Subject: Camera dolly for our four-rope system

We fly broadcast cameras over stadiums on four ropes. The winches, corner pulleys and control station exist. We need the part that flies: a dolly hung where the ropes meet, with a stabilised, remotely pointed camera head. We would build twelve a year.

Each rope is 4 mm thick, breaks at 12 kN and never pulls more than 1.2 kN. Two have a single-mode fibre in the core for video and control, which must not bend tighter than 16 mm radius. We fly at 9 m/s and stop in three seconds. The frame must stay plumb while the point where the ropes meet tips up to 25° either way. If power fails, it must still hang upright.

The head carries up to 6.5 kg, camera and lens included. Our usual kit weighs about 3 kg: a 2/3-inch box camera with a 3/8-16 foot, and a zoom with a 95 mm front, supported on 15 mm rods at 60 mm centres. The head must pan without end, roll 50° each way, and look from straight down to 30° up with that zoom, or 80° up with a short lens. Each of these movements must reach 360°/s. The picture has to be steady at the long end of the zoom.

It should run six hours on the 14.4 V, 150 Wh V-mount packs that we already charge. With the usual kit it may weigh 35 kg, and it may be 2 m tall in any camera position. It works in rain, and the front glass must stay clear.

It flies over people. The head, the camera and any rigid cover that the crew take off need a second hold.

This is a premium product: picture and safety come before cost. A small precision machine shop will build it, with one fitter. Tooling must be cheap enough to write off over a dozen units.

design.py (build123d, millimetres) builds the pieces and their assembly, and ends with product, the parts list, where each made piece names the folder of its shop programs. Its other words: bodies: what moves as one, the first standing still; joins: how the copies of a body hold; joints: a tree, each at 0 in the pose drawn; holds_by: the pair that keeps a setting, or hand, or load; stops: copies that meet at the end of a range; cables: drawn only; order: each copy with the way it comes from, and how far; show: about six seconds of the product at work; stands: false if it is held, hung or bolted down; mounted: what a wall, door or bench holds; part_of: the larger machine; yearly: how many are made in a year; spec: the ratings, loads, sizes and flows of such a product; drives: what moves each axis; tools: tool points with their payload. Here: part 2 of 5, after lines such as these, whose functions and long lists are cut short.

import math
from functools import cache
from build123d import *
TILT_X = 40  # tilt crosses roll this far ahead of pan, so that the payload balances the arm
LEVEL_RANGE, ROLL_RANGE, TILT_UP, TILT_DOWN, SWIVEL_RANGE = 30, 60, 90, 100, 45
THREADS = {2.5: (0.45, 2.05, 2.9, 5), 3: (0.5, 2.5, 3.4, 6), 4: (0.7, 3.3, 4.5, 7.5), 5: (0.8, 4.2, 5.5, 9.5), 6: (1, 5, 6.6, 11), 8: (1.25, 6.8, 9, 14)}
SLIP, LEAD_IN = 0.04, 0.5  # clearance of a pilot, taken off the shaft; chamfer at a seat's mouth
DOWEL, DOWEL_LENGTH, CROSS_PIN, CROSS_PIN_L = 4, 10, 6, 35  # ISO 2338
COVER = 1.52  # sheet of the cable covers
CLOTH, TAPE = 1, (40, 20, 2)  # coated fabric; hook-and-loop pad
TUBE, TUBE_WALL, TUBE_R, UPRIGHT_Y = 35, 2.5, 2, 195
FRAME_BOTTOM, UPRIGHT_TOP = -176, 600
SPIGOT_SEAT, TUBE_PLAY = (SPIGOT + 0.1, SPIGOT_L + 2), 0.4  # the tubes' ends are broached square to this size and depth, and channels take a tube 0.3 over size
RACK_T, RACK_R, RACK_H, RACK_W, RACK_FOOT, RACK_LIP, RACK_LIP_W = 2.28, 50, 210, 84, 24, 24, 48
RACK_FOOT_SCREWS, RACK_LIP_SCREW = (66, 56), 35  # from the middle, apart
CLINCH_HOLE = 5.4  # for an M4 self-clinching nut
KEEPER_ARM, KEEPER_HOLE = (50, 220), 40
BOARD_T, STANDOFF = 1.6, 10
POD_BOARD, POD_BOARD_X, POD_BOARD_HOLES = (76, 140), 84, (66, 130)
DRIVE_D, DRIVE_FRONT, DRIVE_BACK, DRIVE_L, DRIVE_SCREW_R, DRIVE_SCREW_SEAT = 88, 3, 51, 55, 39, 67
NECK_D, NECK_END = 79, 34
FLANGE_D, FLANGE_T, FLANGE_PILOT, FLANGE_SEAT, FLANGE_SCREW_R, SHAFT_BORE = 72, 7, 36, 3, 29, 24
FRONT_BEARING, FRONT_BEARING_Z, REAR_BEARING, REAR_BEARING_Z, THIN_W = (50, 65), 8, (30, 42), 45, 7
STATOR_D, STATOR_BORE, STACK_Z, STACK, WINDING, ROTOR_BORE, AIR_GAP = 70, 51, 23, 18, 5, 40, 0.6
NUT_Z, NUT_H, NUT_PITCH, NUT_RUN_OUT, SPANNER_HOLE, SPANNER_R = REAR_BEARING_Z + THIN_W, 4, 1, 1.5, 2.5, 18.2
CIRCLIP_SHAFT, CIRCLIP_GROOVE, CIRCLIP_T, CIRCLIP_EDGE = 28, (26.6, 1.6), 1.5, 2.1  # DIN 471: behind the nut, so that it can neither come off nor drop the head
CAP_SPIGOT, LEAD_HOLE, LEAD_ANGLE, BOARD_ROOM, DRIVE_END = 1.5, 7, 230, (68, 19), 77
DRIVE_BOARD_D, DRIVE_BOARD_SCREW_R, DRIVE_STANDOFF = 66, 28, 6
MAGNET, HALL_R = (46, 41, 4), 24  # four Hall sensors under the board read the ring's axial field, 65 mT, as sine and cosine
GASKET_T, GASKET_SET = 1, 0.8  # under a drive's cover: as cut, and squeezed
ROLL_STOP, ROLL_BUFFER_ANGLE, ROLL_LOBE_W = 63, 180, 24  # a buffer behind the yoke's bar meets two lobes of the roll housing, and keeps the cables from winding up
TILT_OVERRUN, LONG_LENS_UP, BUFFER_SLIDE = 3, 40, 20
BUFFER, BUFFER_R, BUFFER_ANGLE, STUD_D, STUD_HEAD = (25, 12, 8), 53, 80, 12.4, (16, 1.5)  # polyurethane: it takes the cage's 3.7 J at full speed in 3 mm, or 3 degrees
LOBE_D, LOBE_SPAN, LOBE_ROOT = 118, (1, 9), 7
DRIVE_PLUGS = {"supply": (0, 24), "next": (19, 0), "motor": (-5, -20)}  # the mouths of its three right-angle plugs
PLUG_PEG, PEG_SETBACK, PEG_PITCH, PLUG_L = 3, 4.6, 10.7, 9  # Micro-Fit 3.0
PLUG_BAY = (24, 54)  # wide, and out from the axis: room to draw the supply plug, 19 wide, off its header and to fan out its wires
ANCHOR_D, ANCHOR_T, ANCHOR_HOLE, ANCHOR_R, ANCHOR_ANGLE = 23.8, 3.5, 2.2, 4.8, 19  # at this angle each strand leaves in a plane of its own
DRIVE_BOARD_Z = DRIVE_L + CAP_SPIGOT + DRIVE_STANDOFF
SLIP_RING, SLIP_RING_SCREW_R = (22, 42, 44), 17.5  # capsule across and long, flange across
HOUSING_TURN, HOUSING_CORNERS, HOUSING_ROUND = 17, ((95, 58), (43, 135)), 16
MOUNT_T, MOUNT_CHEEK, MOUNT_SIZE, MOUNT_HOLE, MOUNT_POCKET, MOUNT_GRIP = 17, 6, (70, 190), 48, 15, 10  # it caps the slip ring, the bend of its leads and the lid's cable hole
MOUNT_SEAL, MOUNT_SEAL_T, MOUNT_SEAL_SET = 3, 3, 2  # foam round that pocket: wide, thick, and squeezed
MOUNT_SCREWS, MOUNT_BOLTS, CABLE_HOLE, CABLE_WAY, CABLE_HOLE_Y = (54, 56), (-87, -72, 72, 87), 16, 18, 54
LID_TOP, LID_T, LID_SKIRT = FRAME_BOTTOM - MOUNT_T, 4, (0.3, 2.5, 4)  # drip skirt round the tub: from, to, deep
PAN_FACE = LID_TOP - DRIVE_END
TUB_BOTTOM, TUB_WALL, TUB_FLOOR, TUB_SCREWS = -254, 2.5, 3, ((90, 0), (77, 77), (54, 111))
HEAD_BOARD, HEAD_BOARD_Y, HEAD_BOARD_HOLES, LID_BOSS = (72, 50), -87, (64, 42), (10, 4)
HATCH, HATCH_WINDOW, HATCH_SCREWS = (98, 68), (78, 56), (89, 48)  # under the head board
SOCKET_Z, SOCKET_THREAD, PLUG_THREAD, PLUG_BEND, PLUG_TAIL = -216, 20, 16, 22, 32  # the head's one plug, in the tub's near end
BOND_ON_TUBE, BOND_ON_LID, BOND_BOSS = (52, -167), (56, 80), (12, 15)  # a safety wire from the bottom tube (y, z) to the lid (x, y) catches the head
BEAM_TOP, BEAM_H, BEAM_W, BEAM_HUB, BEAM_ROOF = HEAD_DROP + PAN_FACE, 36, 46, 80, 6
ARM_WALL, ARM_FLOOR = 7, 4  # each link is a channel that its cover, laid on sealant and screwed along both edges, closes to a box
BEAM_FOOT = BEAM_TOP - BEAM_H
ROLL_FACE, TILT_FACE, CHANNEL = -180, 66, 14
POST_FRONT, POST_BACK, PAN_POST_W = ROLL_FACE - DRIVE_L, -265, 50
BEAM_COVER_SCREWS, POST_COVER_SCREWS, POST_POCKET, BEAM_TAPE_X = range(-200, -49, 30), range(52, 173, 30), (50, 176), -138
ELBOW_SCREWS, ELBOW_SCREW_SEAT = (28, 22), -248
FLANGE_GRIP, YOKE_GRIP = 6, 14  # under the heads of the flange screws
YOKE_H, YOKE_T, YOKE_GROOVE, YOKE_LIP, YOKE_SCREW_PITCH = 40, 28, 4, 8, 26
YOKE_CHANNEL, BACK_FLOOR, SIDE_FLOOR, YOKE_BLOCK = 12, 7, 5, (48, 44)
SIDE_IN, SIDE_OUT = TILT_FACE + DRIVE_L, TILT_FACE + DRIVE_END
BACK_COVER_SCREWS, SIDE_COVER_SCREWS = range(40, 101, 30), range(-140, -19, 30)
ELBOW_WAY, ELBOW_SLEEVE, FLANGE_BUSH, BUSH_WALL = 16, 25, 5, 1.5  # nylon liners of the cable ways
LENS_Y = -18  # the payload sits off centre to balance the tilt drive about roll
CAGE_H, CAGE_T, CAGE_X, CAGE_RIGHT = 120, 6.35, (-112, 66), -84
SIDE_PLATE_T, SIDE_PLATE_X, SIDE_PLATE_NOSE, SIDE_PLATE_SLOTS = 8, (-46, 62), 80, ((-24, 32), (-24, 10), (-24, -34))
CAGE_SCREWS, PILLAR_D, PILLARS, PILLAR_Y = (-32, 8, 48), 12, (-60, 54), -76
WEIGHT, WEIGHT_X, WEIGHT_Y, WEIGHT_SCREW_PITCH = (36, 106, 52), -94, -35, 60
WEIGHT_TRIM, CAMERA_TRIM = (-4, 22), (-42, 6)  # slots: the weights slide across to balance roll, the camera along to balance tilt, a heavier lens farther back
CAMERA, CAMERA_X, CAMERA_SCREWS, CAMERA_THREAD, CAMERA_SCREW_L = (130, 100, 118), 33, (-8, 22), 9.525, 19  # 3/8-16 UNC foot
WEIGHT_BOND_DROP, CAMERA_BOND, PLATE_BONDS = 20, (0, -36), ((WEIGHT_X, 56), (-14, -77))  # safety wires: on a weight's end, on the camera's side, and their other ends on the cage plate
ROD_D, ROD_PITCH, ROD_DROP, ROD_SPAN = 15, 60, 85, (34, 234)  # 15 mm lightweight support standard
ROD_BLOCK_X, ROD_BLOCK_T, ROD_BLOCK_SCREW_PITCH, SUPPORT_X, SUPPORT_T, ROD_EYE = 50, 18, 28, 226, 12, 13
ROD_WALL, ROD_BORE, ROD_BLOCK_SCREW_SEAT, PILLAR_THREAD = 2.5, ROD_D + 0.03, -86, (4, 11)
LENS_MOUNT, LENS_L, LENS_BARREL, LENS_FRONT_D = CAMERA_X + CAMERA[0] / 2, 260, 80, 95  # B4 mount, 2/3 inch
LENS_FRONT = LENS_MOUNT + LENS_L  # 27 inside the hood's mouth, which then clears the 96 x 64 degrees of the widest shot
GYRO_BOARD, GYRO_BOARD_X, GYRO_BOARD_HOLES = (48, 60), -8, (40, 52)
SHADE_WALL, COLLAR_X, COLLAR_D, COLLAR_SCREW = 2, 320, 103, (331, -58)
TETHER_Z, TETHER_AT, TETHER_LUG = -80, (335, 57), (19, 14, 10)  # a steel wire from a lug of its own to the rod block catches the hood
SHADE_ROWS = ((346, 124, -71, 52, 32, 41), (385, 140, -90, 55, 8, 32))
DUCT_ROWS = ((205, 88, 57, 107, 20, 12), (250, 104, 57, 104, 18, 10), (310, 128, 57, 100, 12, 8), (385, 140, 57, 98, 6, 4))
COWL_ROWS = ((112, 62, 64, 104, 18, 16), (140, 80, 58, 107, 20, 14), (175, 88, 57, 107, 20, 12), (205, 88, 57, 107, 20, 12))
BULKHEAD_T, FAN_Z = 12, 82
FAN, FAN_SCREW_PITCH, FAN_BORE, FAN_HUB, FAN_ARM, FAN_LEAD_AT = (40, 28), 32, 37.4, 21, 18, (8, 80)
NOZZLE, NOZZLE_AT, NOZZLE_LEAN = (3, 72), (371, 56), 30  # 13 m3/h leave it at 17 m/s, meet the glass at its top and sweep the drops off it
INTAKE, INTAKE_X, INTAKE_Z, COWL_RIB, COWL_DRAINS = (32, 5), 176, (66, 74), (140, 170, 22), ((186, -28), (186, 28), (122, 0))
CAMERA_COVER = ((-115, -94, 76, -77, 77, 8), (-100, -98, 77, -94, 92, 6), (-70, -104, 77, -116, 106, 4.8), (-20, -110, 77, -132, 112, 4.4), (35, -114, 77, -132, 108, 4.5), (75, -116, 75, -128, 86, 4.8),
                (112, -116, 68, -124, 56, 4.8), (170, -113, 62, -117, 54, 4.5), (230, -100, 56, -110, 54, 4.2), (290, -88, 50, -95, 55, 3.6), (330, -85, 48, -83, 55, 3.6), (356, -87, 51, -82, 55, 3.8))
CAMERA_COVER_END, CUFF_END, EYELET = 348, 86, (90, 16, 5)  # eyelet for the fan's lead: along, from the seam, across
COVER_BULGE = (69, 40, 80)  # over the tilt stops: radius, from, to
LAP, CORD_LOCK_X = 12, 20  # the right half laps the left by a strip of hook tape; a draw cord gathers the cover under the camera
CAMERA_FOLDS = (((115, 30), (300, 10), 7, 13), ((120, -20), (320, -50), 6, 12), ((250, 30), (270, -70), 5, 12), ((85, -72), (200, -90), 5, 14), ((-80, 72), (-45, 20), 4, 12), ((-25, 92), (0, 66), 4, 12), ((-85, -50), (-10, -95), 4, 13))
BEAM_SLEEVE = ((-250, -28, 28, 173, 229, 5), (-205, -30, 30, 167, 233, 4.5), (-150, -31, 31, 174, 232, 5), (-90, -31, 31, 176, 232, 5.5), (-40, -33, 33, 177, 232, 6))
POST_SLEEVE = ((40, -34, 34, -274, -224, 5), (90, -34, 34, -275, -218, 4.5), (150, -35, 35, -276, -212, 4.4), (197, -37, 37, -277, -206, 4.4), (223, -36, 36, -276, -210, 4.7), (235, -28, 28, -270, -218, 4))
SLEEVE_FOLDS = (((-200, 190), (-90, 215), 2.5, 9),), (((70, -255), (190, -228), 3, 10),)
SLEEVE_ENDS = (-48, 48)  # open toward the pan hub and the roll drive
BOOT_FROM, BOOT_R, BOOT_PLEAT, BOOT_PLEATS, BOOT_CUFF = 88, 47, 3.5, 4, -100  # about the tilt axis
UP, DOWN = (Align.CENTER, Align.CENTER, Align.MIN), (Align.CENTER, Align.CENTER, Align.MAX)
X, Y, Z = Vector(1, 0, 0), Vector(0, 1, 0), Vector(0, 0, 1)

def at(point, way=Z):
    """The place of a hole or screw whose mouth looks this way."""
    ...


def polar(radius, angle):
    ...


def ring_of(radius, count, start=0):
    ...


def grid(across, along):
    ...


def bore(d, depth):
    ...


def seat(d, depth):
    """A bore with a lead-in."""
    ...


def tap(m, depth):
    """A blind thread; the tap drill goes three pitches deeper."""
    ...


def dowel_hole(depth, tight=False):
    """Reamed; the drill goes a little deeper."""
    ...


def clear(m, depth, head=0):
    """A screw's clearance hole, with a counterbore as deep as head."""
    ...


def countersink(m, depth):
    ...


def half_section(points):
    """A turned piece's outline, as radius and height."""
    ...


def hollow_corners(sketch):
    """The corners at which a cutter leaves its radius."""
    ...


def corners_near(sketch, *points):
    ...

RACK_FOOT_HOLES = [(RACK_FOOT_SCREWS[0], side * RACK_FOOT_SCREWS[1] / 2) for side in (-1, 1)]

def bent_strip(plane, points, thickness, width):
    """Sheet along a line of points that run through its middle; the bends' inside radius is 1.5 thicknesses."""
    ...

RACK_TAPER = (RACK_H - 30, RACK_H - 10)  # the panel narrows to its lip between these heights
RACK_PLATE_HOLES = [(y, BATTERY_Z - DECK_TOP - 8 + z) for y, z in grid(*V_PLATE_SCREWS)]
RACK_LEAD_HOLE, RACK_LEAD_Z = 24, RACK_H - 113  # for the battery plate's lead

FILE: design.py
def make_battery_rack():
    t = RACK_T
    middle = RACK_R - t / 2
    with BuildPart() as rack:
        add(bent_strip(Plane.XZ, [(RACK_R + RACK_FOOT, t / 2), (middle, t / 2), (middle, RACK_H - t / 2), (RACK_R - RACK_LIP, RACK_H - t / 2)], t, RACK_W))
        with BuildSketch(Plane.YZ) as shoulders:
            Polygon((RACK_W / 2, RACK_TAPER[0]), (RACK_W / 2, RACK_H), (RACK_LIP_W / 2, RACK_H), (RACK_LIP_W / 2, RACK_TAPER[1]), align=None)
            mirror(shoulders.sketch_local, about=Plane.YZ)
        extrude(amount=RACK_R, dir=X, mode=Mode.SUBTRACT)
        with Locations(*[(x, y, t) for x, y in RACK_FOOT_HOLES]):
            clear(4, t)
        with Locations(*[at((RACK_R, y, z), X) for y, z in RACK_PLATE_HOLES], at((RACK_LIP_SCREW, 0, RACK_H))):
            bore(CLINCH_HOLE, t)
        with Locations(at((RACK_R, 0, RACK_LEAD_Z), X)):
            bore(RACK_LEAD_HOLE, t)
    return rack.part


def make_battery_keeper():
    with BuildPart() as keeper:
        with BuildSketch() as outline:
            for angle in (0, 90):
                RectangleRounded(*KEEPER_ARM, 10, rotation=angle)
            fillet(corners_near(outline, *grid(KEEPER_ARM[0], KEEPER_ARM[0])), 20)
            Circle(KEEPER_HOLE / 2, mode=Mode.SUBTRACT)
        extrude(amount=RACK_T)
        with Locations(*[(x, y, RACK_T) for x, y in ring_of(RACK_LIP_SCREW, 4)]):
            clear(4, RACK_T)
    return keeper.part


def bare_board(size, holes, m):
    with BuildPart() as board:
        with BuildSketch():
            RectangleRounded(*size, 3)
            with Locations(*grid(*holes)):
                Circle(m / 2 + 0.1, mode=Mode.SUBTRACT)
        extrude(amount=BOARD_T)
    return board.part


def make_power_board():
    return bare_board(POD_BOARD, POD_BOARD_HOLES, 3)


def make_levelling_board():
    return bare_board(POD_BOARD, POD_BOARD_HOLES, 3)


# Direct drive
FRONT_SEAT, ROTOR_Z, CAP_NOSE = FRONT_BEARING_Z + THIN_W, STACK_Z - 2, REAR_BEARING_Z - 1.5
BOND, RETAINER = 0.05, 0.02  # glue gap round the stator; at the thin bearings' rings, whose retaining compound lets go when warmed
HOUSING_PROFILE = [(FLANGE_D / 2 + 0.5, DRIVE_FRONT, LEAD_IN), (NECK_D / 2, DRIVE_FRONT, 1), (NECK_D / 2, NECK_END - 4), (DRIVE_D / 2, NECK_END), (DRIVE_D / 2, DRIVE_BACK, LEAD_IN),
                   ((STATOR_D + BOND) / 2, DRIVE_BACK, LEAD_IN), ((STATOR_D + BOND) / 2, STACK_Z), (STATOR_D / 2 - 1.2, STACK_Z),
                   (STATOR_D / 2 - 1.2, FRONT_SEAT + 2), (FRONT_BEARING[1] / 2 - 1.7, FRONT_SEAT + 2), (FRONT_BEARING[1] / 2 - 1.7, FRONT_SEAT),
                   ((FRONT_BEARING[1] + RETAINER) / 2, FRONT_SEAT), ((FRONT_BEARING[1] + RETAINER) / 2, FRONT_BEARING_Z, LEAD_IN), (FLANGE_D / 2 + 0.5, FRONT_BEARING_Z)]  # the flange runs in its mouth as a labyrinth
LOBED_HOUSING_PROFILE = [(FLANGE_D / 2 + 0.5, LOBE_SPAN[0], LEAD_IN), (LOBE_D / 2, LOBE_SPAN[0], LEAD_IN), (LOBE_D / 2, LOBE_SPAN[1], LEAD_IN), (DRIVE_D / 2, LOBE_SPAN[1]), *HOUSING_PROFILE[4:]]  # roll and tilt: with a flange, of which the lobes are left
LOBE_FLOOR = LOBE_SPAN[1] + 0.2
FIXED_BUFFER_ANGLE = BUFFER_ANGLE + TILT_UP + TILT_OVERRUN - LONG_LENS_UP
STUD_L, STUD_THREAD = BUFFER[2] + STUD_HEAD[1], 6
STUD_PROFILE = [(STUD_THREAD / 2, 0), (STUD_D / 2, 0, 0.3), (STUD_D / 2, BUFFER[2]), (STUD_HEAD[0] / 2, BUFFER[2], 0.2), (STUD_HEAD[0] / 2, STUD_L, 0.3), (STUD_THREAD / 2, STUD_L)]
ANCHOR_HOLES, ANCHOR_Z = ring_of(ANCHOR_R, 6, ANCHOR_ANGLE), DRIVE_BOARD_Z + BOARD_T - ANCHOR_T
ROTOR_END, NUT_END = ROTOR_Z + STACK + 4, NUT_Z + NUT_H
MAGNET_Z, CIRCLIP_Z = NUT_END - 1, NUT_END + 0.2
SHAFT_END = CIRCLIP_Z + CIRCLIP_GROOVE[1] + CIRCLIP_EDGE
SHAFT_PROFILE = [(SHAFT_BORE / 2, -2.5, 1), ((FLANGE_PILOT - SLIP) / 2, -2.5, LEAD_IN), ((FLANGE_PILOT - SLIP) / 2, 0), (FLANGE_D / 2, 0, LEAD_IN), (FLANGE_D / 2, FLANGE_T, LEAD_IN), (FRONT_BEARING[0] / 2 + 1.5, FLANGE_T),
                 (FRONT_BEARING[0] / 2 + 1.5, FRONT_BEARING_Z), ((FRONT_BEARING[0] - RETAINER) / 2, FRONT_BEARING_Z), ((FRONT_BEARING[0] - RETAINER) / 2, FRONT_SEAT + 1, LEAD_IN), (ROTOR_BORE / 2 + 3, FRONT_SEAT + 1), (ROTOR_BORE / 2 + 3, ROTOR_Z),
                 ((ROTOR_BORE - SLIP) / 2, ROTOR_Z), ((ROTOR_BORE - SLIP) / 2, ROTOR_END, LEAD_IN), ((REAR_BEARING[0] - RETAINER) / 2, ROTOR_END), ((REAR_BEARING[0] - RETAINER) / 2, CIRCLIP_Z, 0.7),
                 (CIRCLIP_GROOVE[0] / 2, CIRCLIP_Z), (CIRCLIP_GROOVE[0] / 2, SHAFT_END - CIRCLIP_EDGE), (CIRCLIP_SHAFT / 2, SHAFT_END - CIRCLIP_EDGE), (CIRCLIP_SHAFT / 2, SHAFT_END, 0.3), (SHAFT_BORE / 2, SHAFT_END, LEAD_IN)]
# The nut is tightened solid on the rear inner ring and this spacer, which is ground to set the bearings' preload
SPACER_PROFILE = [((REAR_BEARING[0] + 0.1) / 2, ROTOR_END), (REAR_BEARING[0] / 2 + 1.8, ROTOR_END, 0.2), (REAR_BEARING[0] / 2 + 1.8, REAR_BEARING_Z), ((REAR_BEARING[0] + 0.1) / 2, REAR_BEARING_Z)]
CAP_FACE = DRIVE_L + CAP_SPIGOT
CAP_PROFILE = [(REAR_BEARING[1] / 2 - 1.5, CAP_NOSE), (REAR_BEARING[1] / 2 + 3, CAP_NOSE, LEAD_IN), (REAR_BEARING[1] / 2 + 3, DRIVE_BACK - 2), (STATOR_D / 2, DRIVE_BACK - 2, LEAD_IN), (STATOR_D / 2, DRIVE_BACK), (DRIVE_D / 2, DRIVE_BACK, LEAD_IN),
               (DRIVE_D / 2, DRIVE_L, LEAD_IN), ((BOARD_ROOM[0] - SLIP) / 2, DRIVE_L), ((BOARD_ROOM[0] - SLIP) / 2, CAP_FACE, LEAD_IN),
               (MAGNET[0] / 2 + 1, CAP_FACE, LEAD_IN), (MAGNET[0] / 2 + 1, NUT_Z), ((REAR_BEARING[1] + RETAINER) / 2, NUT_Z, LEAD_IN), ((REAR_BEARING[1] + RETAINER) / 2, REAR_BEARING_Z), (REAR_BEARING[1] / 2 - 1.5, REAR_BEARING_Z)]
NUT_PROFILE = [(REAR_BEARING[0] / 2, NUT_Z), (REAR_BEARING[0] / 2 + 1.8, NUT_Z), (REAR_BEARING[0] / 2 + 1.8, NUT_Z + 1), (MAGNET[0] / 2, NUT_Z + 1, 0.3), (MAGNET[0] / 2, MAGNET_Z),
               ((MAGNET[1] - SLIP) / 2, MAGNET_Z), ((MAGNET[1] - SLIP) / 2, NUT_END, 0.2), (REAR_BEARING[0] / 2, NUT_END)]  # M30 x 1; its pilot centres the encoder ring
DRIVE_SCREWS, CAP_SCREWS = ring_of(DRIVE_SCREW_R, 4, 45), ring_of(DRIVE_SCREW_R, 2, 90)
FLANGE_SCREWS, FLANGE_DOWEL = ring_of(FLANGE_SCREW_R, 4, 45), (0, FLANGE_SCREW_R)
DRIVE_BOARD_HOLES, LEAD_HOLE_AT = ring_of(DRIVE_BOARD_SCREW_R, 3, 50), polar(29, LEAD_ANGLE)
SLIP_RING_SCREWS, DRIVE_COVER_HOLES = ring_of(SLIP_RING_SCREW_R, 3, 60), ring_of(DRIVE_SCREW_R, 6)


def make_drive_housing(profile=HOUSING_PROFILE):
    with BuildPart() as housing:
        revolve(half_section(profile), Axis.Z)
        with Locations((0, 0, DRIVE_BACK)):
            with Locations(*DRIVE_SCREWS):
                tap(4, 11)
            with Locations(*CAP_SCREWS):
                tap(3, 8)
    return housing.part


def make_roll_housing():
    with BuildPart() as housing:
        add(make_drive_housing(LOBED_HOUSING_PROFILE))
        with BuildSketch() as track:
            Circle(LOBE_D)
            for side in (-1, 1):
                with Locations(Rot(0, 0, ROLL_BUFFER_ANGLE + side * ROLL_STOP) * Pos(LOBE_D / 3, side * (BUFFER[0] + ROLL_LOBE_W) / 2)):
                    Rectangle(LOBE_D / 2, ROLL_LOBE_W, mode=Mode.SUBTRACT)
            Circle(NECK_D / 2, mode=Mode.SUBTRACT)
            fillet([v for v in track.vertices() if math.isclose(math.hypot(v.X, v.Y), NECK_D / 2) and abs(v.Y) > 1], LOBE_ROOT)
        extrude(amount=LOBE_FLOOR, dir=Z, mode=Mode.SUBTRACT)
    return housing.part


def make_tilt_housing():
    up, down = BUFFER_ANGLE - LONG_LENS_UP, FIXED_BUFFER_ANGLE + TILT_DOWN + TILT_OVERRUN  # where a buffer's centre is when it meets the lobe
    with BuildPart() as housing:
        add(make_drive_housing(LOBED_HOUSING_PROFILE))
        with BuildSketch() as track:
            Polygon((0, 0), *[polar(LOBE_D, up + (down - up) * k / 4) for k in range(5)], align=None)
            for angle in (up, down):
                with Locations(Location(polar(LOBE_D / 2, angle), angle)):
                    Rectangle(LOBE_D, BUFFER[0])
            Circle(NECK_D / 2, mode=Mode.SUBTRACT)
            fillet([v for v in track.vertices() if math.isclose(math.hypot(v.X, v.Y), NECK_D / 2) and Vector(v).dot(Vector(polar(1, (up + down) / 2))) < 0], LOBE_ROOT)
        extrude(amount=LOBE_FLOOR, dir=Z, mode=Mode.SUBTRACT)
    return housing.part


def make_buffer_stud():
    with BuildPart() as stud:
        revolve(half_section(STUD_PROFILE), Axis.Z)
    return stud.part


def make_lead_anchor():
    """Its strands are set in silicone, so that no twist reaches a crimp."""
    with BuildPart() as anchor:
        add(make_ring(ANCHOR_D, 0, ANCHOR_T))
        with Locations(*[(x, y, ANCHOR_T) for x, y in ANCHOR_HOLES]):
            bore(ANCHOR_HOLE, ANCHOR_T)
    return anchor.part


def make_bearing_spacer():
    with BuildPart() as spacer:
        revolve(half_section(SPACER_PROFILE), Axis.Z)
    return spacer.part


def make_drive_shaft():
    with BuildPart() as shaft:
        revolve(half_section(SHAFT_PROFILE), Axis.Z)
        with Locations(*[at((x, y, 0), -Z) for x, y in FLANGE_SCREWS]):
            bore(4, FLANGE_T)
        with Locations(at((*FLANGE_DOWEL, 0), -Z)):
            dowel_hole(FLANGE_T, tight=True)
    return shaft.part


def make_drive_cap():
    with BuildPart() as cap:
        revolve(half_section(CAP_PROFILE), Axis.Z)
        with Locations((0, 0, DRIVE_L)):
            with Locations(*DRIVE_SCREWS):
                clear(4, DRIVE_L - DRIVE_BACK)
            with Locations(*CAP_SCREWS):
                countersink(3, DRIVE_L - DRIVE_BACK)
        with Locations((0, 0, CAP_FACE)):
            with Locations(*DRIVE_BOARD_HOLES):
                bore(2.5, CAP_FACE - DRIVE_BACK + 2)
            with Locations(LEAD_HOLE_AT):
                bore(LEAD_HOLE, CAP_FACE - DRIVE_BACK + 2)
    return cap.part


def make_shaft_nut():
    with BuildPart() as nut:
        revolve(half_section(NUT_PROFILE), Axis.Z)
        with Locations(*[(x, y, NUT_END) for x, y in ring_of(SPANNER_R, 2)]):
            bore(SPANNER_HOLE, NUT_H - 1)  # for a pin spanner, inside the encoder ring
    return nut.part


def make_drive_board():
    with BuildPart() as board:
        with BuildSketch():
            Circle(DRIVE_BOARD_D / 2)
            Circle(SHAFT_BORE / 2, mode=Mode.SUBTRACT)
            with Locations(*DRIVE_BOARD_HOLES):
                Circle(1.35, mode=Mode.SUBTRACT)
            with Locations(Location(polar(DRIVE_BOARD_D / 2, LEAD_ANGLE), LEAD_ANGLE)):
                SlotOverall(16, 8, mode=Mode.SUBTRACT)  # the motor's leads come up here
            supply, onward, motor = (Vector(mouth) for mouth in DRIVE_PLUGS.values())
            pegs = [peg for side in (-PEG_PITCH / 2, PEG_PITCH / 2) for peg in (supply + (side, -PEG_SETBACK), onward + (PEG_SETBACK, side))]
            with Locations(*pegs, motor + (PEG_SETBACK, 0)):
                Circle(PLUG_PEG / 2, mode=Mode.SUBTRACT)
        extrude(amount=BOARD_T)
    return board.part


def takes_drive_back(drive, thickness):
    """The board's room and the screw holes in a piece that closes the back of a drive."""
    with Locations(drive * at((0, 0, DRIVE_L), -Z)):
        seat(*BOARD_ROOM)
    with Locations(*[drive * Pos(x, y, DRIVE_L + thickness) for x, y in DRIVE_SCREWS]):
        clear(4, thickness, DRIVE_L + thickness - DRIVE_SCREW_SEAT)


def plug_bay(drive):
    with BuildSketch(Plane(drive * Pos(0, PLUG_BAY[1] / 2, DRIVE_L))) as bay:
        RectangleRounded(*PLUG_BAY, 7)
    return bay.sketch


def takes_drive_cover(drive, thickness):
    """The board's room runs right through, so that the board is changed from behind."""
    with Locations(drive * Pos(0, 0, DRIVE_L + thickness)):
        seat(BOARD_ROOM[0], thickness)
        with Locations(*DRIVE_COVER_HOLES):
            tap(3, 7)


def make_drive_cover():
    with BuildPart() as cover:
        Cylinder(DRIVE_D / 2, COVER, align=UP)
        with Locations(*[(x, y, COVER) for x, y in DRIVE_COVER_HOLES]):
            clear(3, COVER)
    return cover.part


def make_drive_gasket():
    with BuildPart() as gasket:
        with BuildSketch():
            Circle(DRIVE_D / 2)
            Circle(BOARD_ROOM[0] / 2, mode=Mode.SUBTRACT)
            with Locations(*DRIVE_COVER_HOLES):
                Circle(THREADS[3][2] / 2, mode=Mode.SUBTRACT)
        extrude(amount=GASKET_T)
    return gasket.part


def takes_flange(drive, thickness, grip):
    """Pilot, dowel, screw and cable holes in a piece on a drive's flange; the screws' heads bear at grip."""
    with Locations(drive):
        seat(FLANGE_PILOT, FLANGE_SEAT)
        with Locations(FLANGE_DOWEL):
            dowel_hole(grip if thickness == grip else DOWEL_LENGTH / 2 + 1)
    with Locations(drive * at((0, 0, -thickness), -Z)):
        seat(SHAFT_BORE, thickness)
    with Locations(*[drive * at((x, y, -thickness), -Z) for x, y in FLANGE_SCREWS]):
        clear(4, thickness, thickness - grip)


# Pan housing
PAN_DRIVE = Location((0, 0, PAN_FACE), 180)  # in the housing, the other two in the head; the supply comes from each drive's +y
ROLL_DRIVE = Location(Plane((ROLL_FACE, 0, 0), -Y, -X))
TILT_DRIVE = Location(Plane((TILT_X, TILT_FACE, 0), -Z, Y))
TUB_HOLES = sorted({(i * x, j * y) for x, y in TUB_SCREWS for i in (-1, 1) for j in (-1, 1)})
HEAD_STANDOFFS = [(x, HEAD_BOARD_Y + y) for x, y in grid(*HEAD_BOARD_HOLES)]
HATCHES = [at((0, side * HEAD_BOARD_Y, TUB_BOTTOM), -Z) for side in (1, -1)]
SOCKET_AT = Location(Plane((0, -HOUSING_CORNERS[1][1], SOCKET_Z), X, -Y))
FRAME_IN_HOUSING = Rot(0, 0, -HOUSING_TURN)


def housing_outline(grow=0, height=0):
    (a, b), (c, d) = HOUSING_CORNERS
    with BuildSketch(Plane.XY.offset(height)) as outline:
        Polygon((a, -b), (a, b), (c, d), (-c, d), (-a, b), (-a, -b), (-c, -d), (c, -d), align=None)
        fillet(outline.vertices(), HOUSING_ROUND)
        if grow:
            offset(amount=grow)
    return outline.sketch


def mount_way(grow=0):
    """Room for the slip ring's flange and its leads."""
    with BuildSketch() as room:
        Circle(MOUNT_HOLE / 2 + grow)
        with Locations((0, -CABLE_HOLE_Y / 2)):
            SlotCenterToCenter(CABLE_HOLE_Y, CABLE_WAY + 2 * grow, rotation=90)
    return room.sketch


def make_mount_seal():
    with BuildPart() as seal:
        with BuildSketch():
            add(mount_way(MOUNT_SEAL))
            add(mount_way(), mode=Mode.SUBTRACT)
        extrude(amount=MOUNT_SEAL_T)
    return seal.part


def make_head_mount():
    (wide, long), top = MOUNT_SIZE, FRAME_BOTTOM + MOUNT_CHEEK
    with BuildPart() as mount:
        with BuildSketch(Plane.XY.offset(LID_TOP)) as outline:
            RectangleRounded(TUBE - 1, long, 8)
            RectangleRounded(wide, MOUNT_SCREWS[1] + 18, 8)
            fillet(corners_near(outline, *grid(TUBE - 1, MOUNT_SCREWS[1] + 18)), 8)
        extrude(amount=top - LID_TOP)
        with Locations((0, 0, FRAME_BOTTOM)):
            Box(TUBE + TUBE_PLAY, long, MOUNT_CHEEK, align=UP, mode=Mode.SUBTRACT)
            with Locations(*[(0, y) for y in MOUNT_BOLTS]):
                bore(6, MOUNT_T)
        for grow, depth in ((0, MOUNT_POCKET), (MOUNT_SEAL, MOUNT_SEAL_SET)):
            extrude(Pos(0, 0, LID_TOP) * mount_way(grow), depth, mode=Mode.SUBTRACT)
        with Locations(*[(x, y, top) for x, y in grid(*MOUNT_SCREWS)]):
            clear(5, top - LID_TOP, top - LID_TOP - MOUNT_GRIP)
    return mount.part


def make_pan_lid():
    with BuildPart() as lid:
        extrude(housing_outline(LID_SKIRT[1], LID_TOP), -LID_T - LID_SKIRT[2])
        extrude(housing_outline(LID_SKIRT[0], LID_TOP - LID_T), -LID_SKIRT[2], mode=Mode.SUBTRACT)
        with Locations((0, 0, LID_TOP)):
            Cylinder(DRIVE_D / 2, DRIVE_END - DRIVE_L, align=DOWN)
            bore(SLIP_RING[0] + 0.2, DRIVE_END - DRIVE_L)
            with Locations(*SLIP_RING_SCREWS):
                bore(3, LID_T)
            with Locations(*HEAD_STANDOFFS):
                Cylinder(LID_BOSS[0] / 2, LID_T + LID_BOSS[1], align=DOWN)
                bore(3, LID_T + LID_BOSS[1])
            with Locations(*TUB_HOLES):
                clear(3, LID_T)
            with Locations(FRAME_IN_HOUSING):
                with Locations(*grid(*MOUNT_SCREWS)):
                    tap(5, 12)
                with Locations((0, -CABLE_HOLE_Y)):
                    bore(CABLE_HOLE, LID_T)
                with Locations(BOND_ON_LID):
                    Cylinder(BOND_BOSS[0] / 2, BOND_BOSS[1], align=DOWN)
                    tap(5, 10)
        takes_drive_back(PAN_DRIVE, DRIVE_END - DRIVE_L)
        with Locations((0, -BOARD_ROOM[0] / 2, PAN_FACE + DRIVE_L)):
            Box(PLUG_BAY[0], 30, DRIVE_END - DRIVE_L - LID_T, align=UP, mode=Mode.SUBTRACT)  # the driver's supply plug
    return lid.part


def make_pan_tub():
    top = LID_TOP - LID_T
    with BuildPart() as tub:
        extrude(housing_outline(0, TUB_BOTTOM), top - TUB_BOTTOM)
        with BuildSketch(Plane.XY.offset(top)) as room:
            add(housing_outline(-TUB_WALL))
            with Locations(*TUB_HOLES):
                Circle(5, mode=Mode.SUBTRACT)
            fillet([v for v in room.vertices() if min(math.dist((v.X, v.Y), p) for p in TUB_HOLES) < 5.01], 9)
        extrude(amount=TUB_BOTTOM + TUB_FLOOR - top, mode=Mode.SUBTRACT)
        with Locations((0, 0, top)):
            bore(NECK_D + 1, top - TUB_BOTTOM)
            with Locations(*TUB_HOLES):
                tap(3, 8)
        with BuildSketch(*HATCHES):
            RectangleRounded(*HATCH_WINDOW, 9)
            with Locations(*grid(*HATCH_SCREWS)):
                Circle(1.5)
        extrude(amount=-TUB_FLOOR, mode=Mode.SUBTRACT)
        with Locations(SOCKET_AT):
            bore(SOCKET_THREAD + 0.5, 2 * TUB_WALL)
    return tub.part


def make_hatch():
    return plain_cover((-HATCH[0] / 2, -HATCH[1] / 2), (HATCH[0] / 2, HATCH[1] / 2), grid(*HATCH_SCREWS))


def make_head_board():
    return bare_board(HEAD_BOARD, HEAD_BOARD_HOLES, 3)


# Pan arm
BEAM_POCKET_END = POST_FRONT + ELBOW_SLEEVE
BEAM_COVER_HOLES = [(x, side * (BEAM_W - ARM_WALL) / 2) for x in BEAM_COVER_SCREWS for side in (-1, 1)] + [(POST_FRONT + 8, 0), (BEAM_HUB / 2 - 4, 0)]
POST_COVER_HOLES = [(side * (PAN_POST_W - ARM_WALL) / 2, z) for z in POST_COVER_SCREWS for side in (-1, 1)]
ELBOW_HOLES = [(y, BEAM_FOOT + BEAM_H / 2 + z) for y, z in grid(*ELBOW_SCREWS)]
ELBOW_DOWELS = [(side * ELBOW_SCREWS[0] / 2, BEAM_FOOT + BEAM_H / 2) for side in (-1, 1)]
ELBOW_MOUTH = at((POST_FRONT, 0, BEAM_FOOT + BEAM_H / 2 + 2), -X)
POST_FACE = Plane.YZ.offset(POST_FRONT)
HEAD_PAN_DRIVE = Pos(0, 0, BEAM_TOP) * Rot(0, 0, -90)

def keyhole(d, width, end, angle, round_by=20):
    """A round boss with a bar that runs out of it, at that angle, to end."""
    with BuildSketch() as outline:
        Circle(d / 2)
        with Locations(Location(polar(end / 2, angle), angle)):
            Rectangle(end, width)
        fillet([v for v in outline.vertices() if abs(math.hypot(v.X, v.Y) - d / 2) < 0.01 and abs(Vector(v).cross(Vector(polar(1, angle))).length - width / 2) < 0.01], round_by)
    return outline.sketch


def pocket(start, end, width, angle):
    """The hollow of a link, between these distances along it."""
    with BuildSketch() as hollow:
        with Locations(Location(polar((start + end) / 2, angle), angle)):
            RectangleRounded(abs(end - start), width - 2 * ARM_WALL, 7)
    return hollow.sketch


def make_pan_beam():
    with BuildPart() as beam:
        extrude(Pos(0, 0, BEAM_FOOT) * keyhole(BEAM_HUB, BEAM_W, -POST_FRONT, 180), BEAM_H)
        with BuildSketch(Plane.XY.offset(BEAM_FOOT)) as room:
            Circle(BEAM_HUB / 2 - 4.5)
            with Locations((BEAM_HUB / 2 + 2, 0)):
                Rectangle(20, BEAM_HUB, mode=Mode.SUBTRACT)
            fillet(room.vertices().group_by(Axis.X)[-1], 7)
            add(pocket(0, BEAM_POCKET_END, BEAM_W, 0))
        extrude(amount=BEAM_H - BEAM_ROOF, mode=Mode.SUBTRACT)
        extrude(Pos(0, 0, BEAM_FOOT) * pocket(BEAM_COVER_SCREWS[-1], BEAM_POCKET_END, BEAM_W, 0), BEAM_H - ARM_FLOOR, mode=Mode.SUBTRACT)
        takes_flange(HEAD_PAN_DRIVE, BEAM_ROOF, FLANGE_GRIP)
        with Locations(*[at((x, y, BEAM_FOOT), -Z) for x, y in BEAM_COVER_HOLES]):
            tap(3, 6)
        with Locations(*[at((POST_FRONT, y, z), -X) for y, z in ELBOW_HOLES]):
            tap(5, 14)
        with Locations(*[at((POST_FRONT, y, z), -X) for y, z in ELBOW_DOWELS]):
            dowel_hole(DOWEL_LENGTH / 2 + 1, tight=True)
        with Locations(ELBOW_MOUTH):
            bore(ELBOW_WAY, 30)
    return beam.part


def make_beam_cover():
    with BuildPart() as cover:
        extrude(keyhole(BEAM_HUB, BEAM_W, -POST_FRONT - 0.5, 180), COVER)
        with Locations(*[(x, y, COVER) for x, y in BEAM_COVER_HOLES]):
            clear(3, COVER)
    return cover.part


def make_pan_post():
    thickness = POST_FRONT - POST_BACK
    with BuildPart() as post:
        with BuildSketch(POST_FACE) as outline:
            add(keyhole(DRIVE_D, PAN_POST_W, BEAM_TOP, 90))
            fillet(outline.vertices().group_by(Axis.Y)[-1], 8)
        extrude(amount=-thickness)
        extrude(POST_FACE * pocket(*POST_POCKET, PAN_POST_W, 90), ARM_FLOOR - thickness, mode=Mode.SUBTRACT)
        with BuildSketch(POST_FACE):
            with Locations((0, (BEAM_TOP - 16) / 2)):
                SlotCenterToCenter(BEAM_TOP - 16, CHANNEL, rotation=90)
        extrude(amount=-BOARD_ROOM[1], mode=Mode.SUBTRACT)
        extrude(plug_bay(ROLL_DRIVE), BOARD_ROOM[1], mode=Mode.SUBTRACT)
        takes_drive_back(ROLL_DRIVE, thickness)
        takes_drive_cover(ROLL_DRIVE, thickness)
        with Locations(POST_FACE.location):
            with Locations(*POST_COVER_HOLES):
                tap(3, 6)
            with Locations(*ELBOW_DOWELS):
                dowel_hole(DOWEL_LENGTH / 2 + 1)
        with Locations(*[at((POST_BACK, y, z), -X) for y, z in ELBOW_HOLES]):
            clear(5, thickness, ELBOW_SCREW_SEAT - POST_BACK)
    return post.part


def plain_cover(corner, opposite, holes):
    with BuildPart() as cover:
        with BuildSketch():
            with Locations((Vector(corner) + Vector(opposite)) / 2):
                RectangleRounded(abs(opposite[0] - corner[0]), abs(opposite[1] - corner[1]), 2)
            with Locations(*holes):
                Circle(THREADS[3][2] / 2, mode=Mode.SUBTRACT)
        extrude(amount=COVER)
    return cover.part


def make_post_cover():
    with BuildPart() as cover:
        add(plain_cover((-PAN_POST_W / 2, BOARD_ROOM[0] / 2), (PAN_POST_W / 2, BEAM_FOOT - COVER - 0.5), POST_COVER_HOLES))
        Cylinder(DRIVE_D / 2 + 0.3, COVER, align=UP, mode=Mode.SUBTRACT)
    return cover.part


# Roll yoke
YOKE_FRONT, YOKE_END = ROLL_FACE + YOKE_T, SIDE_IN + YOKE_GROOVE
YOKE_FACE, SIDE_FACE = Plane.YZ.offset(YOKE_FRONT), Plane.XZ.offset(-SIDE_IN)
ROLL_BUFFER = ROLL_DRIVE * Rot(0, 0, ROLL_BUFFER_ANGLE) * Pos(BUFFER_R, 0)  # its screw's head lies on the channel's floor, under the strands
YOKE_SCREWS = [(ROLL_FACE + YOKE_T / 2, side * YOKE_SCREW_PITCH / 2) for side in (-1, 1)]
BACK_COVER_HOLES = [(y, side * YOKE_SCREW_PITCH / 2) for y in BACK_COVER_SCREWS for side in (-1, 1)]
SIDE_COVER_HOLES = [(x, side * YOKE_SCREW_PITCH / 2) for x in SIDE_COVER_SCREWS for side in (-1, 1)]


def make_yoke_back():
    with BuildPart() as back:
        extrude(YOKE_FACE.offset(-YOKE_T) * keyhole(FLANGE_D, YOKE_H, YOKE_END, 0), YOKE_GRIP)
        with BuildSketch(YOKE_FACE) as bar:
            with Locations(((YOKE_END - YOKE_H / 2) / 2, 0)):
                Rectangle(YOKE_END + YOKE_H / 2, YOKE_H)
            fillet(bar.vertices().group_by(Axis.X)[0], YOKE_H / 2 - 1)
        extrude(amount=-YOKE_T)
        with Locations(YOKE_FACE.location):
            with Locations((YOKE_END / 2, 0)):
                Box(YOKE_END, YOKE_CHANNEL, YOKE_T - BACK_FLOOR, align=DOWN, mode=Mode.SUBTRACT)
            with Locations(*BACK_COVER_HOLES):
                tap(3, 6)
        takes_flange(ROLL_DRIVE, YOKE_T, YOKE_GRIP)
        with Locations(ROLL_BUFFER):
            clear(STUD_THREAD, BACK_FLOOR)
        with Locations(*[at((x, YOKE_END, z), Y) for x, z in YOKE_SCREWS]):
            tap(5, 14)
    return back.part


def make_yoke_side():
    thickness = SIDE_OUT - SIDE_IN
    with BuildPart() as side:
        with BuildSketch(SIDE_FACE) as outline:
            with Locations((TILT_X, 0)):
                add(keyhole(DRIVE_D, YOKE_H, TILT_X + YOKE_LIP - ROLL_FACE, 180))
            end, (long, high) = ROLL_FACE - YOKE_LIP, YOKE_BLOCK
            corner = [(end, high / 2), (end + long, high / 2), (end + long + high - YOKE_H, YOKE_H / 2)]
            Polygon(*[(x, -z) for x, z in corner], *corner[::-1], align=None)
            fillet(outline.vertices().group_by(Axis.X)[0], 5)
            fillet([v for v in outline.vertices() if math.isclose(v.X, corner[2][0])], 8)
        extrude(amount=-thickness)
        with Locations(SIDE_FACE.location):
            with Locations((YOKE_SCREWS[0][0], 0)):
                Box(YOKE_T + SLIP, YOKE_BLOCK[1], YOKE_GROOVE, align=DOWN, mode=Mode.SUBTRACT)  # takes the torsion off the screws
            with Locations(*SIDE_COVER_HOLES):
                tap(3, 6)
        with BuildSketch(SIDE_FACE):
            with Locations(((TILT_X + YOKE_SCREWS[0][0]) / 2, 0)):
                SlotCenterToCenter(TILT_X - YOKE_SCREWS[0][0], YOKE_CHANNEL)
        extrude(amount=SIDE_FLOOR - thickness, mode=Mode.SUBTRACT)
        extrude(plug_bay(TILT_DRIVE), BOARD_ROOM[1], mode=Mode.SUBTRACT)
        takes_drive_back(TILT_DRIVE, thickness)
        takes_drive_cover(TILT_DRIVE, thickness)
        with Locations(*[at((x, SIDE_OUT, z), Y) for x, z in YOKE_SCREWS]):
            clear(5, thickness)
    return side.part


def make_back_cover():
    return plain_cover((-SHAFT_BORE / 2 - 2, -YOKE_H / 2 + 1), (SIDE_IN - COVER - 0.5, YOKE_H / 2 - 1), BACK_COVER_HOLES)


def make_side_cover():
    with BuildPart() as cover:
        add(plain_cover((YOKE_FRONT + 0.5, -YOKE_H / 2 + 1), (TILT_X - BOARD_ROOM[0] / 2, YOKE_H / 2 - 1), SIDE_COVER_HOLES))
        with Locations((TILT_X, 0)):
            Cylinder(DRIVE_D / 2 + 0.3, COVER, align=UP, mode=Mode.SUBTRACT)
    return cover.part


# Camera cage
SIDE_PLATE_Y = TILT_FACE - SIDE_PLATE_T / 2
CAGE_HOLES = [(x, SIDE_PLATE_Y) for x in CAGE_SCREWS] + [(x, PILLAR_Y) for x in PILLARS]
WEIGHT_HOLES = [(WEIGHT_X, WEIGHT_Y + side * WEIGHT_SCREW_PITCH / 2) for side in (-1, 1)]
ROD_BLOCK_HOLES = [(ROD_BLOCK_X, LENS_Y + side * ROD_BLOCK_SCREW_PITCH / 2) for side in (-1, 1)]
GYRO_STANDOFFS = [(GYRO_BOARD_X + x, LENS_Y + y) for x, y in grid(*GYRO_BOARD_HOLES)]
RODS = [(side * ROD_PITCH / 2, -ROD_DROP) for side in (-1, 1)]
BUFFERS = [TILT_DRIVE * Rot(0, 0, angle) * Pos(BUFFER_R, 0) for angle in (FIXED_BUFFER_ANGLE, BUFFER_ANGLE)]  # the fixed one, and the one that slides along its x
PILLAR_PROFILE = [(0, 0), (PILLAR_D / 2, 0, LEAD_IN), (PILLAR_D / 2, CAGE_H, LEAD_IN), (0, CAGE_H)]


def make_side_plate():
    with BuildPart() as plate:
        with BuildSketch(Plane.XZ.offset(-TILT_FACE)) as outline:
            with Locations((sum(SIDE_PLATE_X) / 2, 0)):
                RectangleRounded(SIDE_PLATE_X[1] - SIDE_PLATE_X[0], CAGE_H, 4)
            with Locations((TILT_X, 0)):
                Circle(SIDE_PLATE_NOSE / 2)
            fillet(hollow_corners(outline.sketch_local), 10)
            with Locations(*SIDE_PLATE_SLOTS):
                SlotOverall(32, 18, mode=Mode.SUBTRACT)
        extrude(amount=SIDE_PLATE_T)
        with BuildSketch(Plane(BUFFERS[0])):
            Circle(THREADS[STUD_THREAD][2] / 2)
        with BuildSketch(Plane(BUFFERS[1] * Pos(BUFFER_SLIDE / 2, 0))):
            SlotOverall(BUFFER_SLIDE + STUD_THREAD, THREADS[STUD_THREAD][2])
        extrude(amount=-SIDE_PLATE_T, mode=Mode.SUBTRACT)
        takes_flange(TILT_DRIVE, SIDE_PLATE_T, SIDE_PLATE_T)
        with Locations(*[at((x, SIDE_PLATE_Y, side * CAGE_H / 2), Z * side) for x in CAGE_SCREWS for side in (-1, 1)]):
            tap(4, 11)
    return plate.part


def make_cage_plate():
    """Top and bottom plate are alike: each has the holes of both."""
    with BuildPart() as plate:
        with BuildSketch():
            with Locations((sum(CAGE_X) / 2, (CAGE_RIGHT + TILT_FACE) / 2)):
                RectangleRounded(CAGE_X[1] - CAGE_X[0], TILT_FACE - CAGE_RIGHT, 12)
            with Locations((-8, LENS_Y + 52)):
                RectangleRounded(116, 30, 8, mode=Mode.SUBTRACT)
            with Locations(*[(x, y + sum(WEIGHT_TRIM) / 2) for x, y in WEIGHT_HOLES]):
                SlotCenterToCenter(WEIGHT_TRIM[1] - WEIGHT_TRIM[0], THREADS[6][2], rotation=90, mode=Mode.SUBTRACT)
            rear, front = (x + trim for x, trim in zip(CAMERA_SCREWS, CAMERA_TRIM))
            with Locations(((rear + front) / 2, LENS_Y)):
                SlotCenterToCenter(front - rear, 10, mode=Mode.SUBTRACT)
            with Locations((sum(PILLARS) / 2, PILLAR_Y + 10)), GridLocations(22, 0, 5, 1):
                Circle(7.5, mode=Mode.SUBTRACT)
        extrude(amount=CAGE_T)
        with Locations((0, 0, CAGE_T)):
            with Locations(*CAGE_HOLES):
                clear(4, CAGE_T)
            with Locations(*ROD_BLOCK_HOLES):
                bore(4, CAGE_T)
            with Locations(*PLATE_BONDS):
                bore(5, CAGE_T)
            with Locations(*GYRO_STANDOFFS):
                bore(2.5, CAGE_T)
    return plate.part


def make_pillar():
    with BuildPart() as pillar:
        revolve(half_section(PILLAR_PROFILE), Axis.Z)
        with Locations(at((0, 0, 0), -Z), at((0, 0, CAGE_H))):
            tap(*PILLAR_THREAD)
    return pillar.part


def make_weight():
    with BuildPart() as weight:
        with BuildSketch():
            RectangleRounded(*WEIGHT[:2], 4)
        extrude(amount=-WEIGHT[2])
        with GridLocations(0, WEIGHT_SCREW_PITCH, 1, 2):
            tap(6, 12)
        with Locations(at((0, WEIGHT[1] / 2, -WEIGHT_BOND_DROP), Y)):
            tap(5, 9)
    return weight.part


def rod_bridge(thickness, top, width):
    """Bridges the two rods, with a set screw under each; drawn about the lens axis, y up."""
    with BuildPart() as bridge:
        with BuildSketch() as outline:
            with Locations((0, -ROD_DROP)):
                RectangleRounded(ROD_PITCH + 2 * ROD_EYE, 2 * ROD_EYE, 6)
            with Locations((0, (top - ROD_DROP) / 2)):
                Rectangle(width, ROD_DROP + top)
            fillet(corners_near(outline, (-width / 2, ROD_EYE - ROD_DROP), (width / 2, ROD_EYE - ROD_DROP)), 5)
        extrude(amount=thickness / 2, both=True)
        with Locations(*[(x, y, thickness / 2) for x, y in RODS]):
            seat(ROD_BORE, thickness)
        with Locations(*[at((x, y - ROD_EYE, 0), -Y) for x, y in RODS]):
            bore(4, ROD_EYE)
    return bridge.part


def make_rod_block():
    top = -CAGE_H / 2 - CAGE_T
    with BuildPart() as block:
        add(rod_bridge(ROD_BLOCK_T, top, ROD_BLOCK_SCREW_PITCH + 14))
        with Locations(*[at((side * ROD_BLOCK_SCREW_PITCH / 2, -ROD_DROP - ROD_EYE, 0), -Y) for side in (-1, 1)]):
            clear(4, top + ROD_DROP + ROD_EYE, ROD_BLOCK_SCREW_SEAT + ROD_DROP + ROD_EYE)
        with Locations((0, TETHER_Z, ROD_BLOCK_T / 2)):
            tap(4, 9)
    return block.part


def make_lens_support():
    with BuildPart() as support:
        add(rod_bridge(SUPPORT_T, -LENS_BARREL / 2 + 7, 50))
        Cylinder(LENS_BARREL / 2, SUPPORT_T, mode=Mode.SUBTRACT)
        with Locations((0, 20 - ROD_DROP, SUPPORT_T / 2)):
            bore(28, SUPPORT_T)
    return support.part


def make_rod():
    with BuildPart() as rod:
        Cylinder(ROD_D / 2, ROD_SPAN[1] - ROD_SPAN[0], align=UP)
        Cylinder(ROD_D / 2 - ROD_WALL, ROD_SPAN[1] - ROD_SPAN[0], align=UP, mode=Mode.SUBTRACT)
    return rod.part


def make_gyro_board():
    return bare_board(GYRO_BOARD, GYRO_BOARD_HOLES, 2.5)


# Lens hood with its air duct, and the blower's cowl; drawn about the lens axis
BULKHEAD_X = DUCT_ROWS[0][0] - BULKHEAD_T
COWL_SCREW_X = DUCT_ROWS[0][0] - BULKHEAD_T / 2
COLLAR_LUG = 12  # half the width over the collar's lugs


def duct_section(row, wall=0, shift=0):
    x, width, bottom, top, upper, lower = row
    with BuildSketch(Plane.YZ.offset(x + shift)) as section:
        with Locations((0, (top + bottom) / 2)):
            Rectangle(width - 2 * wall, top - bottom - 2 * wall)
        fillet(section.vertices().group_by(Axis.Y)[-1], upper - wall)
        fillet(section.vertices().group_by(Axis.Y)[0], lower - wall)
    return section.sketch


def make_lens_hood():
    mouth, floor = SHADE_ROWS[-1][0], SHADE_ROWS[-1][2]
    with BuildPart() as hood:
        loft([duct_section(row) for row in SHADE_ROWS])
        loft([duct_section(row) for row in DUCT_ROWS])
        with Locations((mouth - 15, 0, 54)):
            Box(30, 100, 9)  # joins the duct to the hood
        with Locations(at((mouth, 0, floor + 6), X)):
            Cylinder(19, 30, align=DOWN)  # drip boss
        loft([duct_section(SHADE_ROWS[0], SHADE_WALL, SHADE_WALL), duct_section(SHADE_ROWS[1], SHADE_WALL)], mode=Mode.SUBTRACT)
        loft([duct_section(row, SHADE_WALL) for row in DUCT_ROWS], mode=Mode.SUBTRACT)
        with Locations(Location((NOZZLE_AT[0], 0, NOZZLE_AT[1]), (0, NOZZLE_LEAN, 0))):
            Box(*NOZZLE, 14, mode=Mode.SUBTRACT)
        extrude(duct_section(DUCT_ROWS[-1], 1.2, -10), SHADE_WALL)  # baffle that turns the air into it
        with Locations((mouth - 12, 0, floor + 12)):
            bore(6, 30)  # drain
        with Locations(at((LENS_FRONT + SHADE_WALL, 0, 0), X)):
            Cylinder(COLLAR_D / 2, LENS_FRONT + SHADE_WALL - COLLAR_X, align=DOWN)
        with Locations((COLLAR_SCREW[0], 0, COLLAR_SCREW[1] + 2)):
            Box(2 * (COLLAR_SCREW[0] - COLLAR_X), 2 * COLLAR_LUG, 18)
        with Locations((SHADE_ROWS[0][0] + 1 - TETHER_LUG[0] / 2, SHADE_ROWS[0][1] / 2 - TETHER_LUG[1] / 2, 0)):
            Box(*TETHER_LUG, align=UP)
        with Locations((*TETHER_AT, TETHER_LUG[2])):
            clear(4, TETHER_LUG[2])
        with Locations(at((LENS_FRONT, 0, 0), X)):
            bore(LENS_FRONT_D + 0.3, LENS_FRONT - COLLAR_X)
            Cylinder(LENS_FRONT_D / 2 - 2, 10, mode=Mode.SUBTRACT)
        with Locations((COLLAR_SCREW[0], 0, COLLAR_SCREW[1] + 2)):
            Box(2 * (COLLAR_SCREW[0] - COLLAR_X) + 2, 2, 24, mode=Mode.SUBTRACT)  # slit
        with Locations((2 * COLLAR_SCREW[0] - COLLAR_X + 1, 0, -6)):
            Box(2, COLLAR_D, COLLAR_D, align=DOWN, mode=Mode.SUBTRACT)  # frees the collar's lower half, so that it can close
        with Locations(at((COLLAR_SCREW[0], COLLAR_LUG, COLLAR_SCREW[1]), Y)):
            clear(4, 2 * COLLAR_LUG)
        with Locations(at((COLLAR_SCREW[0], -COLLAR_LUG, COLLAR_SCREW[1]), -Y)):
            bore(5, 6)  # heat-set insert
        extrude(duct_section(DUCT_ROWS[0], SHADE_WALL + 0.25), -BULKHEAD_T)
        extrude(duct_section(DUCT_ROWS[0], SHADE_WALL - 1), 3)
        with Locations(at((BULKHEAD_X, 0, FAN_Z), -X)):
            bore(FAN_BORE, BULKHEAD_T + 4)
            with Locations(*grid(FAN_SCREW_PITCH, FAN_SCREW_PITCH)):
                bore(2.3, BULKHEAD_T)
        with Locations(*[at((COWL_SCREW_X, side * DUCT_ROWS[0][1] / 2, FAN_Z), Y * side) for side in (-1, 1)]):
            bore(2.3, 12)
    return hood.part


def make_blower_cowl():
    end = COWL_ROWS[-1]
    with BuildPart() as cowl:
        loft([duct_section(row) for row in COWL_ROWS[:-1]])
        extrude(duct_section(COWL_ROWS[-2]), end[0] - COWL_ROWS[-2][0])
        extrude(duct_section(end, -1.5), -BULKHEAD_T)  # band
        loft([duct_section(row, SHADE_WALL, SHADE_WALL * (row is COWL_ROWS[0])) for row in COWL_ROWS[:-1]], mode=Mode.SUBTRACT)
        extrude(duct_section(COWL_ROWS[-2], SHADE_WALL), end[0] - COWL_ROWS[-2][0], mode=Mode.SUBTRACT)
        with BuildSketch(Plane.XZ):  # the intakes look sideways at any tilt, and lie ahead of the fan's inlet
            with Locations(*[(INTAKE_X, z) for z in INTAKE_Z]):
                SlotOverall(*INTAKE)
        extrude(amount=end[1], both=True, mode=Mode.SUBTRACT)
        rear, front, beside = COWL_RIB
        with Locations(*[((rear + front) / 2, side * beside, FAN_Z) for side in (-1, 1)]):
            Box(front - rear, SHADE_WALL, end[3] - end[2] - 3)  # the air turns back round these ribs, and the rain stays behind
        with Locations(*[(x, y, FAN_Z) for x, y in COWL_DRAINS]):
            bore(3, FAN[0])
        with Locations(at((COWL_ROWS[0][0], *FAN_LEAD_AT), -X)):
            bore(3, SHADE_WALL)  # for the fan's lead, which is sealed in
        with Locations(*[at((COWL_SCREW_X, side * (end[1] / 2 + 1.5), FAN_Z), Y * side) for side in (-1, 1)]):
            bore(3.2, 6)
    return cowl.part


def blend(rows, x):
    """The row at x, on curves through the given rows that never overshoot them."""
    k = max([0] + [i for i in range(len(rows) - 1) if rows[i][0] <= x])
    a, b = rows[k], rows[k + 1]
    h = b[0] - a[0]
    t = (x - a[0]) / h

    def slope(i, column):
        rates = [(q[column] - p[column]) / (q[0] - p[0]) for p, q in zip(rows[max(i - 1, 0):i + 1], rows[max(i - 1, 0) + 1:i + 2])]
        p, q = rates[0], rates[-1]
        return 2 * p * q / (p + q) if p * q > 0 else 0

    return [(1 + 2 * t) * (1 - t) ** 2 * a[c] + t * (1 - t) ** 2 * h * slope(k, c) + t * t * (3 - 2 * t) * b[c] + t * t * (t - 1) * h * slope(k + 1, c) for c in range(1, 6)]


def cloth_point(rows, folds, seam, x, turn):
    y0, y1, z0, z1, n = blend(rows, x)
    c, s = math.cos(turn), math.sin(turn)
    r = (abs(c) ** n + abs(s) ** n) ** (-1 / n)
    z, side = (z0 + z1) / 2 + (z1 - z0) / 2 * r * s, y1 - seam if c > 0 else seam - y0
    for (ax, az), (bx, bz), height, width in folds:
        t = min(max(((x - ax) * (bx - ax) + (z - az) * (bz - az)) / ((bx - ax) ** 2 + (bz - az) ** 2), 0), 1)
        side += height * math.exp(-(math.hypot(x - ax - t * (bx - ax), z - az - t * (bz - az)) / width) ** 2)
    return Vector(x, seam + side * r * c, z)


@cache
def cloth_form(rows, folds, seam, wall, step, around):
    """A smooth body along x with folds in its sides: a cover's outside, or with a wall its inside."""
    start, end = rows[0][0] + wall, rows[-1][0] - wall
    count = round((rows[-1][0] - rows[0][0]) / step)
    wires = []
    for i in sorted([*range(count + 1), 0.5, 1.5, count - 1.5, count - 0.5]):  # closer at the ends, where it curves most
        x, points = start + (end - start) * i / count, []
        for turn in (math.pi / 2 + 2 * math.pi * (j + 0.5) / around for j in range(around)):
            p = cloth_point(rows, folds, seam, x, turn)
            normal = (cloth_point(rows, folds, seam, x, turn + 0.001) - p).cross(cloth_point(rows, folds, seam, x + 0.01, turn) - p).normalized()
            points.append(p - Vector(0, normal.Y, normal.Z) * (wall / (1 - normal.X ** 2)))
        wires.append(Wire([Edge.make_spline(points, periodic=True, parameters=list(range(around + 1)))]))
    return Solid.make_loft(wires)


def between(low, high):
    return Solid.make_box(*(b - a for a, b in zip(low, high)), Plane(low))


def panel(form, low, high):
    """The cloth over a form, trimmed to a box."""
    with BuildPart() as cloth:
        add(form(0) & between(low, high))
        add(form(CLOTH), mode=Mode.SUBTRACT)
    return cloth.part


def bulge(radius, start, end, round_by):
    with BuildPart() as drum:
        with Locations((0, 0, start)):
            Cylinder(radius, end - start, align=UP)
        fillet(drum.edges().group_by(Axis.Z)[-1], round_by)
    return drum.part


@cache
def camera_cover_form(wall):
    with BuildPart() as form:
        add(cloth_form(CAMERA_COVER, CAMERA_FOLDS, LENS_Y, wall, 11, 64))
        with Locations(at((TILT_X, TILT_FACE - 20, 0), Y)):
            Cylinder(DRIVE_D / 2 + 3 - wall, CUFF_END - TILT_FACE + 30, align=UP)  # cuff round the tilt drive
        radius, start, end = COVER_BULGE
        with Locations(at((TILT_X, 0, 0), Y)):
            add(bulge(radius - wall, start, end - wall, 6 - wall))
    return form.part


def make_camera_cover_left():
    with BuildPart() as cover:
        add(panel(camera_cover_form, (-200, LENS_Y, -200), (CAMERA_COVER_END, CUFF_END, 200)))
        with Locations((EYELET[0], LENS_Y + EYELET[1], 100)):
            bore(EYELET[2], 50)
    return cover.part


def lapped_form(wall):
    """The camera cover's right half, which steps out by the cloth's thickness where it laps the left."""
    step = LENS_Y - 0.7 * (CLOTH - wall)  # the cloth thins over this edge
    with BuildPart() as form:
        add(camera_cover_form(wall) & between((-200, -200, -200), (400, step, 200)))
        add(cloth_form(CAMERA_COVER, CAMERA_FOLDS, LENS_Y, wall - CLOTH, 11, 64) & between((-200, step, -200), (400, LENS_Y + 2 * LAP, 200)))
    return form.part


def make_camera_cover_right():
    return panel(lapped_form, (-200, -200, -200), (CAMERA_COVER_END, LENS_Y + LAP, 200))


@cache
def arm_sleeve_form(wall):
    with BuildPart() as form:
        add(cloth_form(BEAM_SLEEVE, SLEEVE_FOLDS[0], 0, wall, 12, 40))
        with Locations((-100, 0, BEAM_TOP + TAPE[2] + CLOTH - wall)):
            Box(400, 200, 50, align=UP, mode=Mode.SUBTRACT)  # it lies flat on the beam
        add(cloth_form(POST_SLEEVE, SLEEVE_FOLDS[1], 0, wall, 7, 40).moved(Location(Plane((0, 0, 0), Z, X))))
    return form.part


def make_arm_sleeve_left():
    return panel(arm_sleeve_form, (-300, 0, SLEEVE_ENDS[1]), (SLEEVE_ENDS[0], 100, 300))


def make_arm_sleeve_right():
    with BuildPart() as sleeve:
        add(make_arm_sleeve_left())
        mirror(about=Plane.XZ, mode=Mode.REPLACE)
    return sleeve.part


@cache
def boot_form(wall):
    end, pitch = SIDE_OUT + GASKET_SET + COVER + TAPE[2] + CLOTH - wall, (SIDE_OUT - 5 - BOOT_FROM) / BOOT_PLEATS
    turns = [2 * math.pi * k / 8 for k in range(-6, 8 * BOOT_PLEATS - 3)]
    pleats = []
    for t in turns:
        lean = math.atan(BOOT_PLEAT / 2 * math.sin(t) * 2 * math.pi / pitch)
        pleats.append((BOOT_R + BOOT_PLEAT / 2 * (1 - math.cos(t)) - wall * math.cos(lean), BOOT_FROM + pitch * t / (2 * math.pi) + wall * math.sin(lean)))
    with BuildPart() as form:
        with BuildSketch() as outline:
            with BuildLine():
                Spline(*pleats)
                Polyline(pleats[-1], (pleats[-1][0], end), (0, end), (0, pleats[0][1]), pleats[0])
            make_face()
            fillet(corners_near(outline, (pleats[-1][0], end)), 7 - wall)
        revolve(axis=Axis.Y)
        with BuildSketch(Plane.YZ):  # cuff along the yoke
            with Locations(((SIDE_IN - 6 + wall + end) / 2, 0)):
                RectangleRounded(end - SIDE_IN + 6 - wall, YOKE_H + 22 - 2 * wall, 7 - wall)
        extrude(amount=BOOT_CUFF - 10)
    return form.part


def make_boot_upper():
    return panel(boot_form, (BOOT_CUFF, BOOT_FROM, 0), (100, 200, 100))
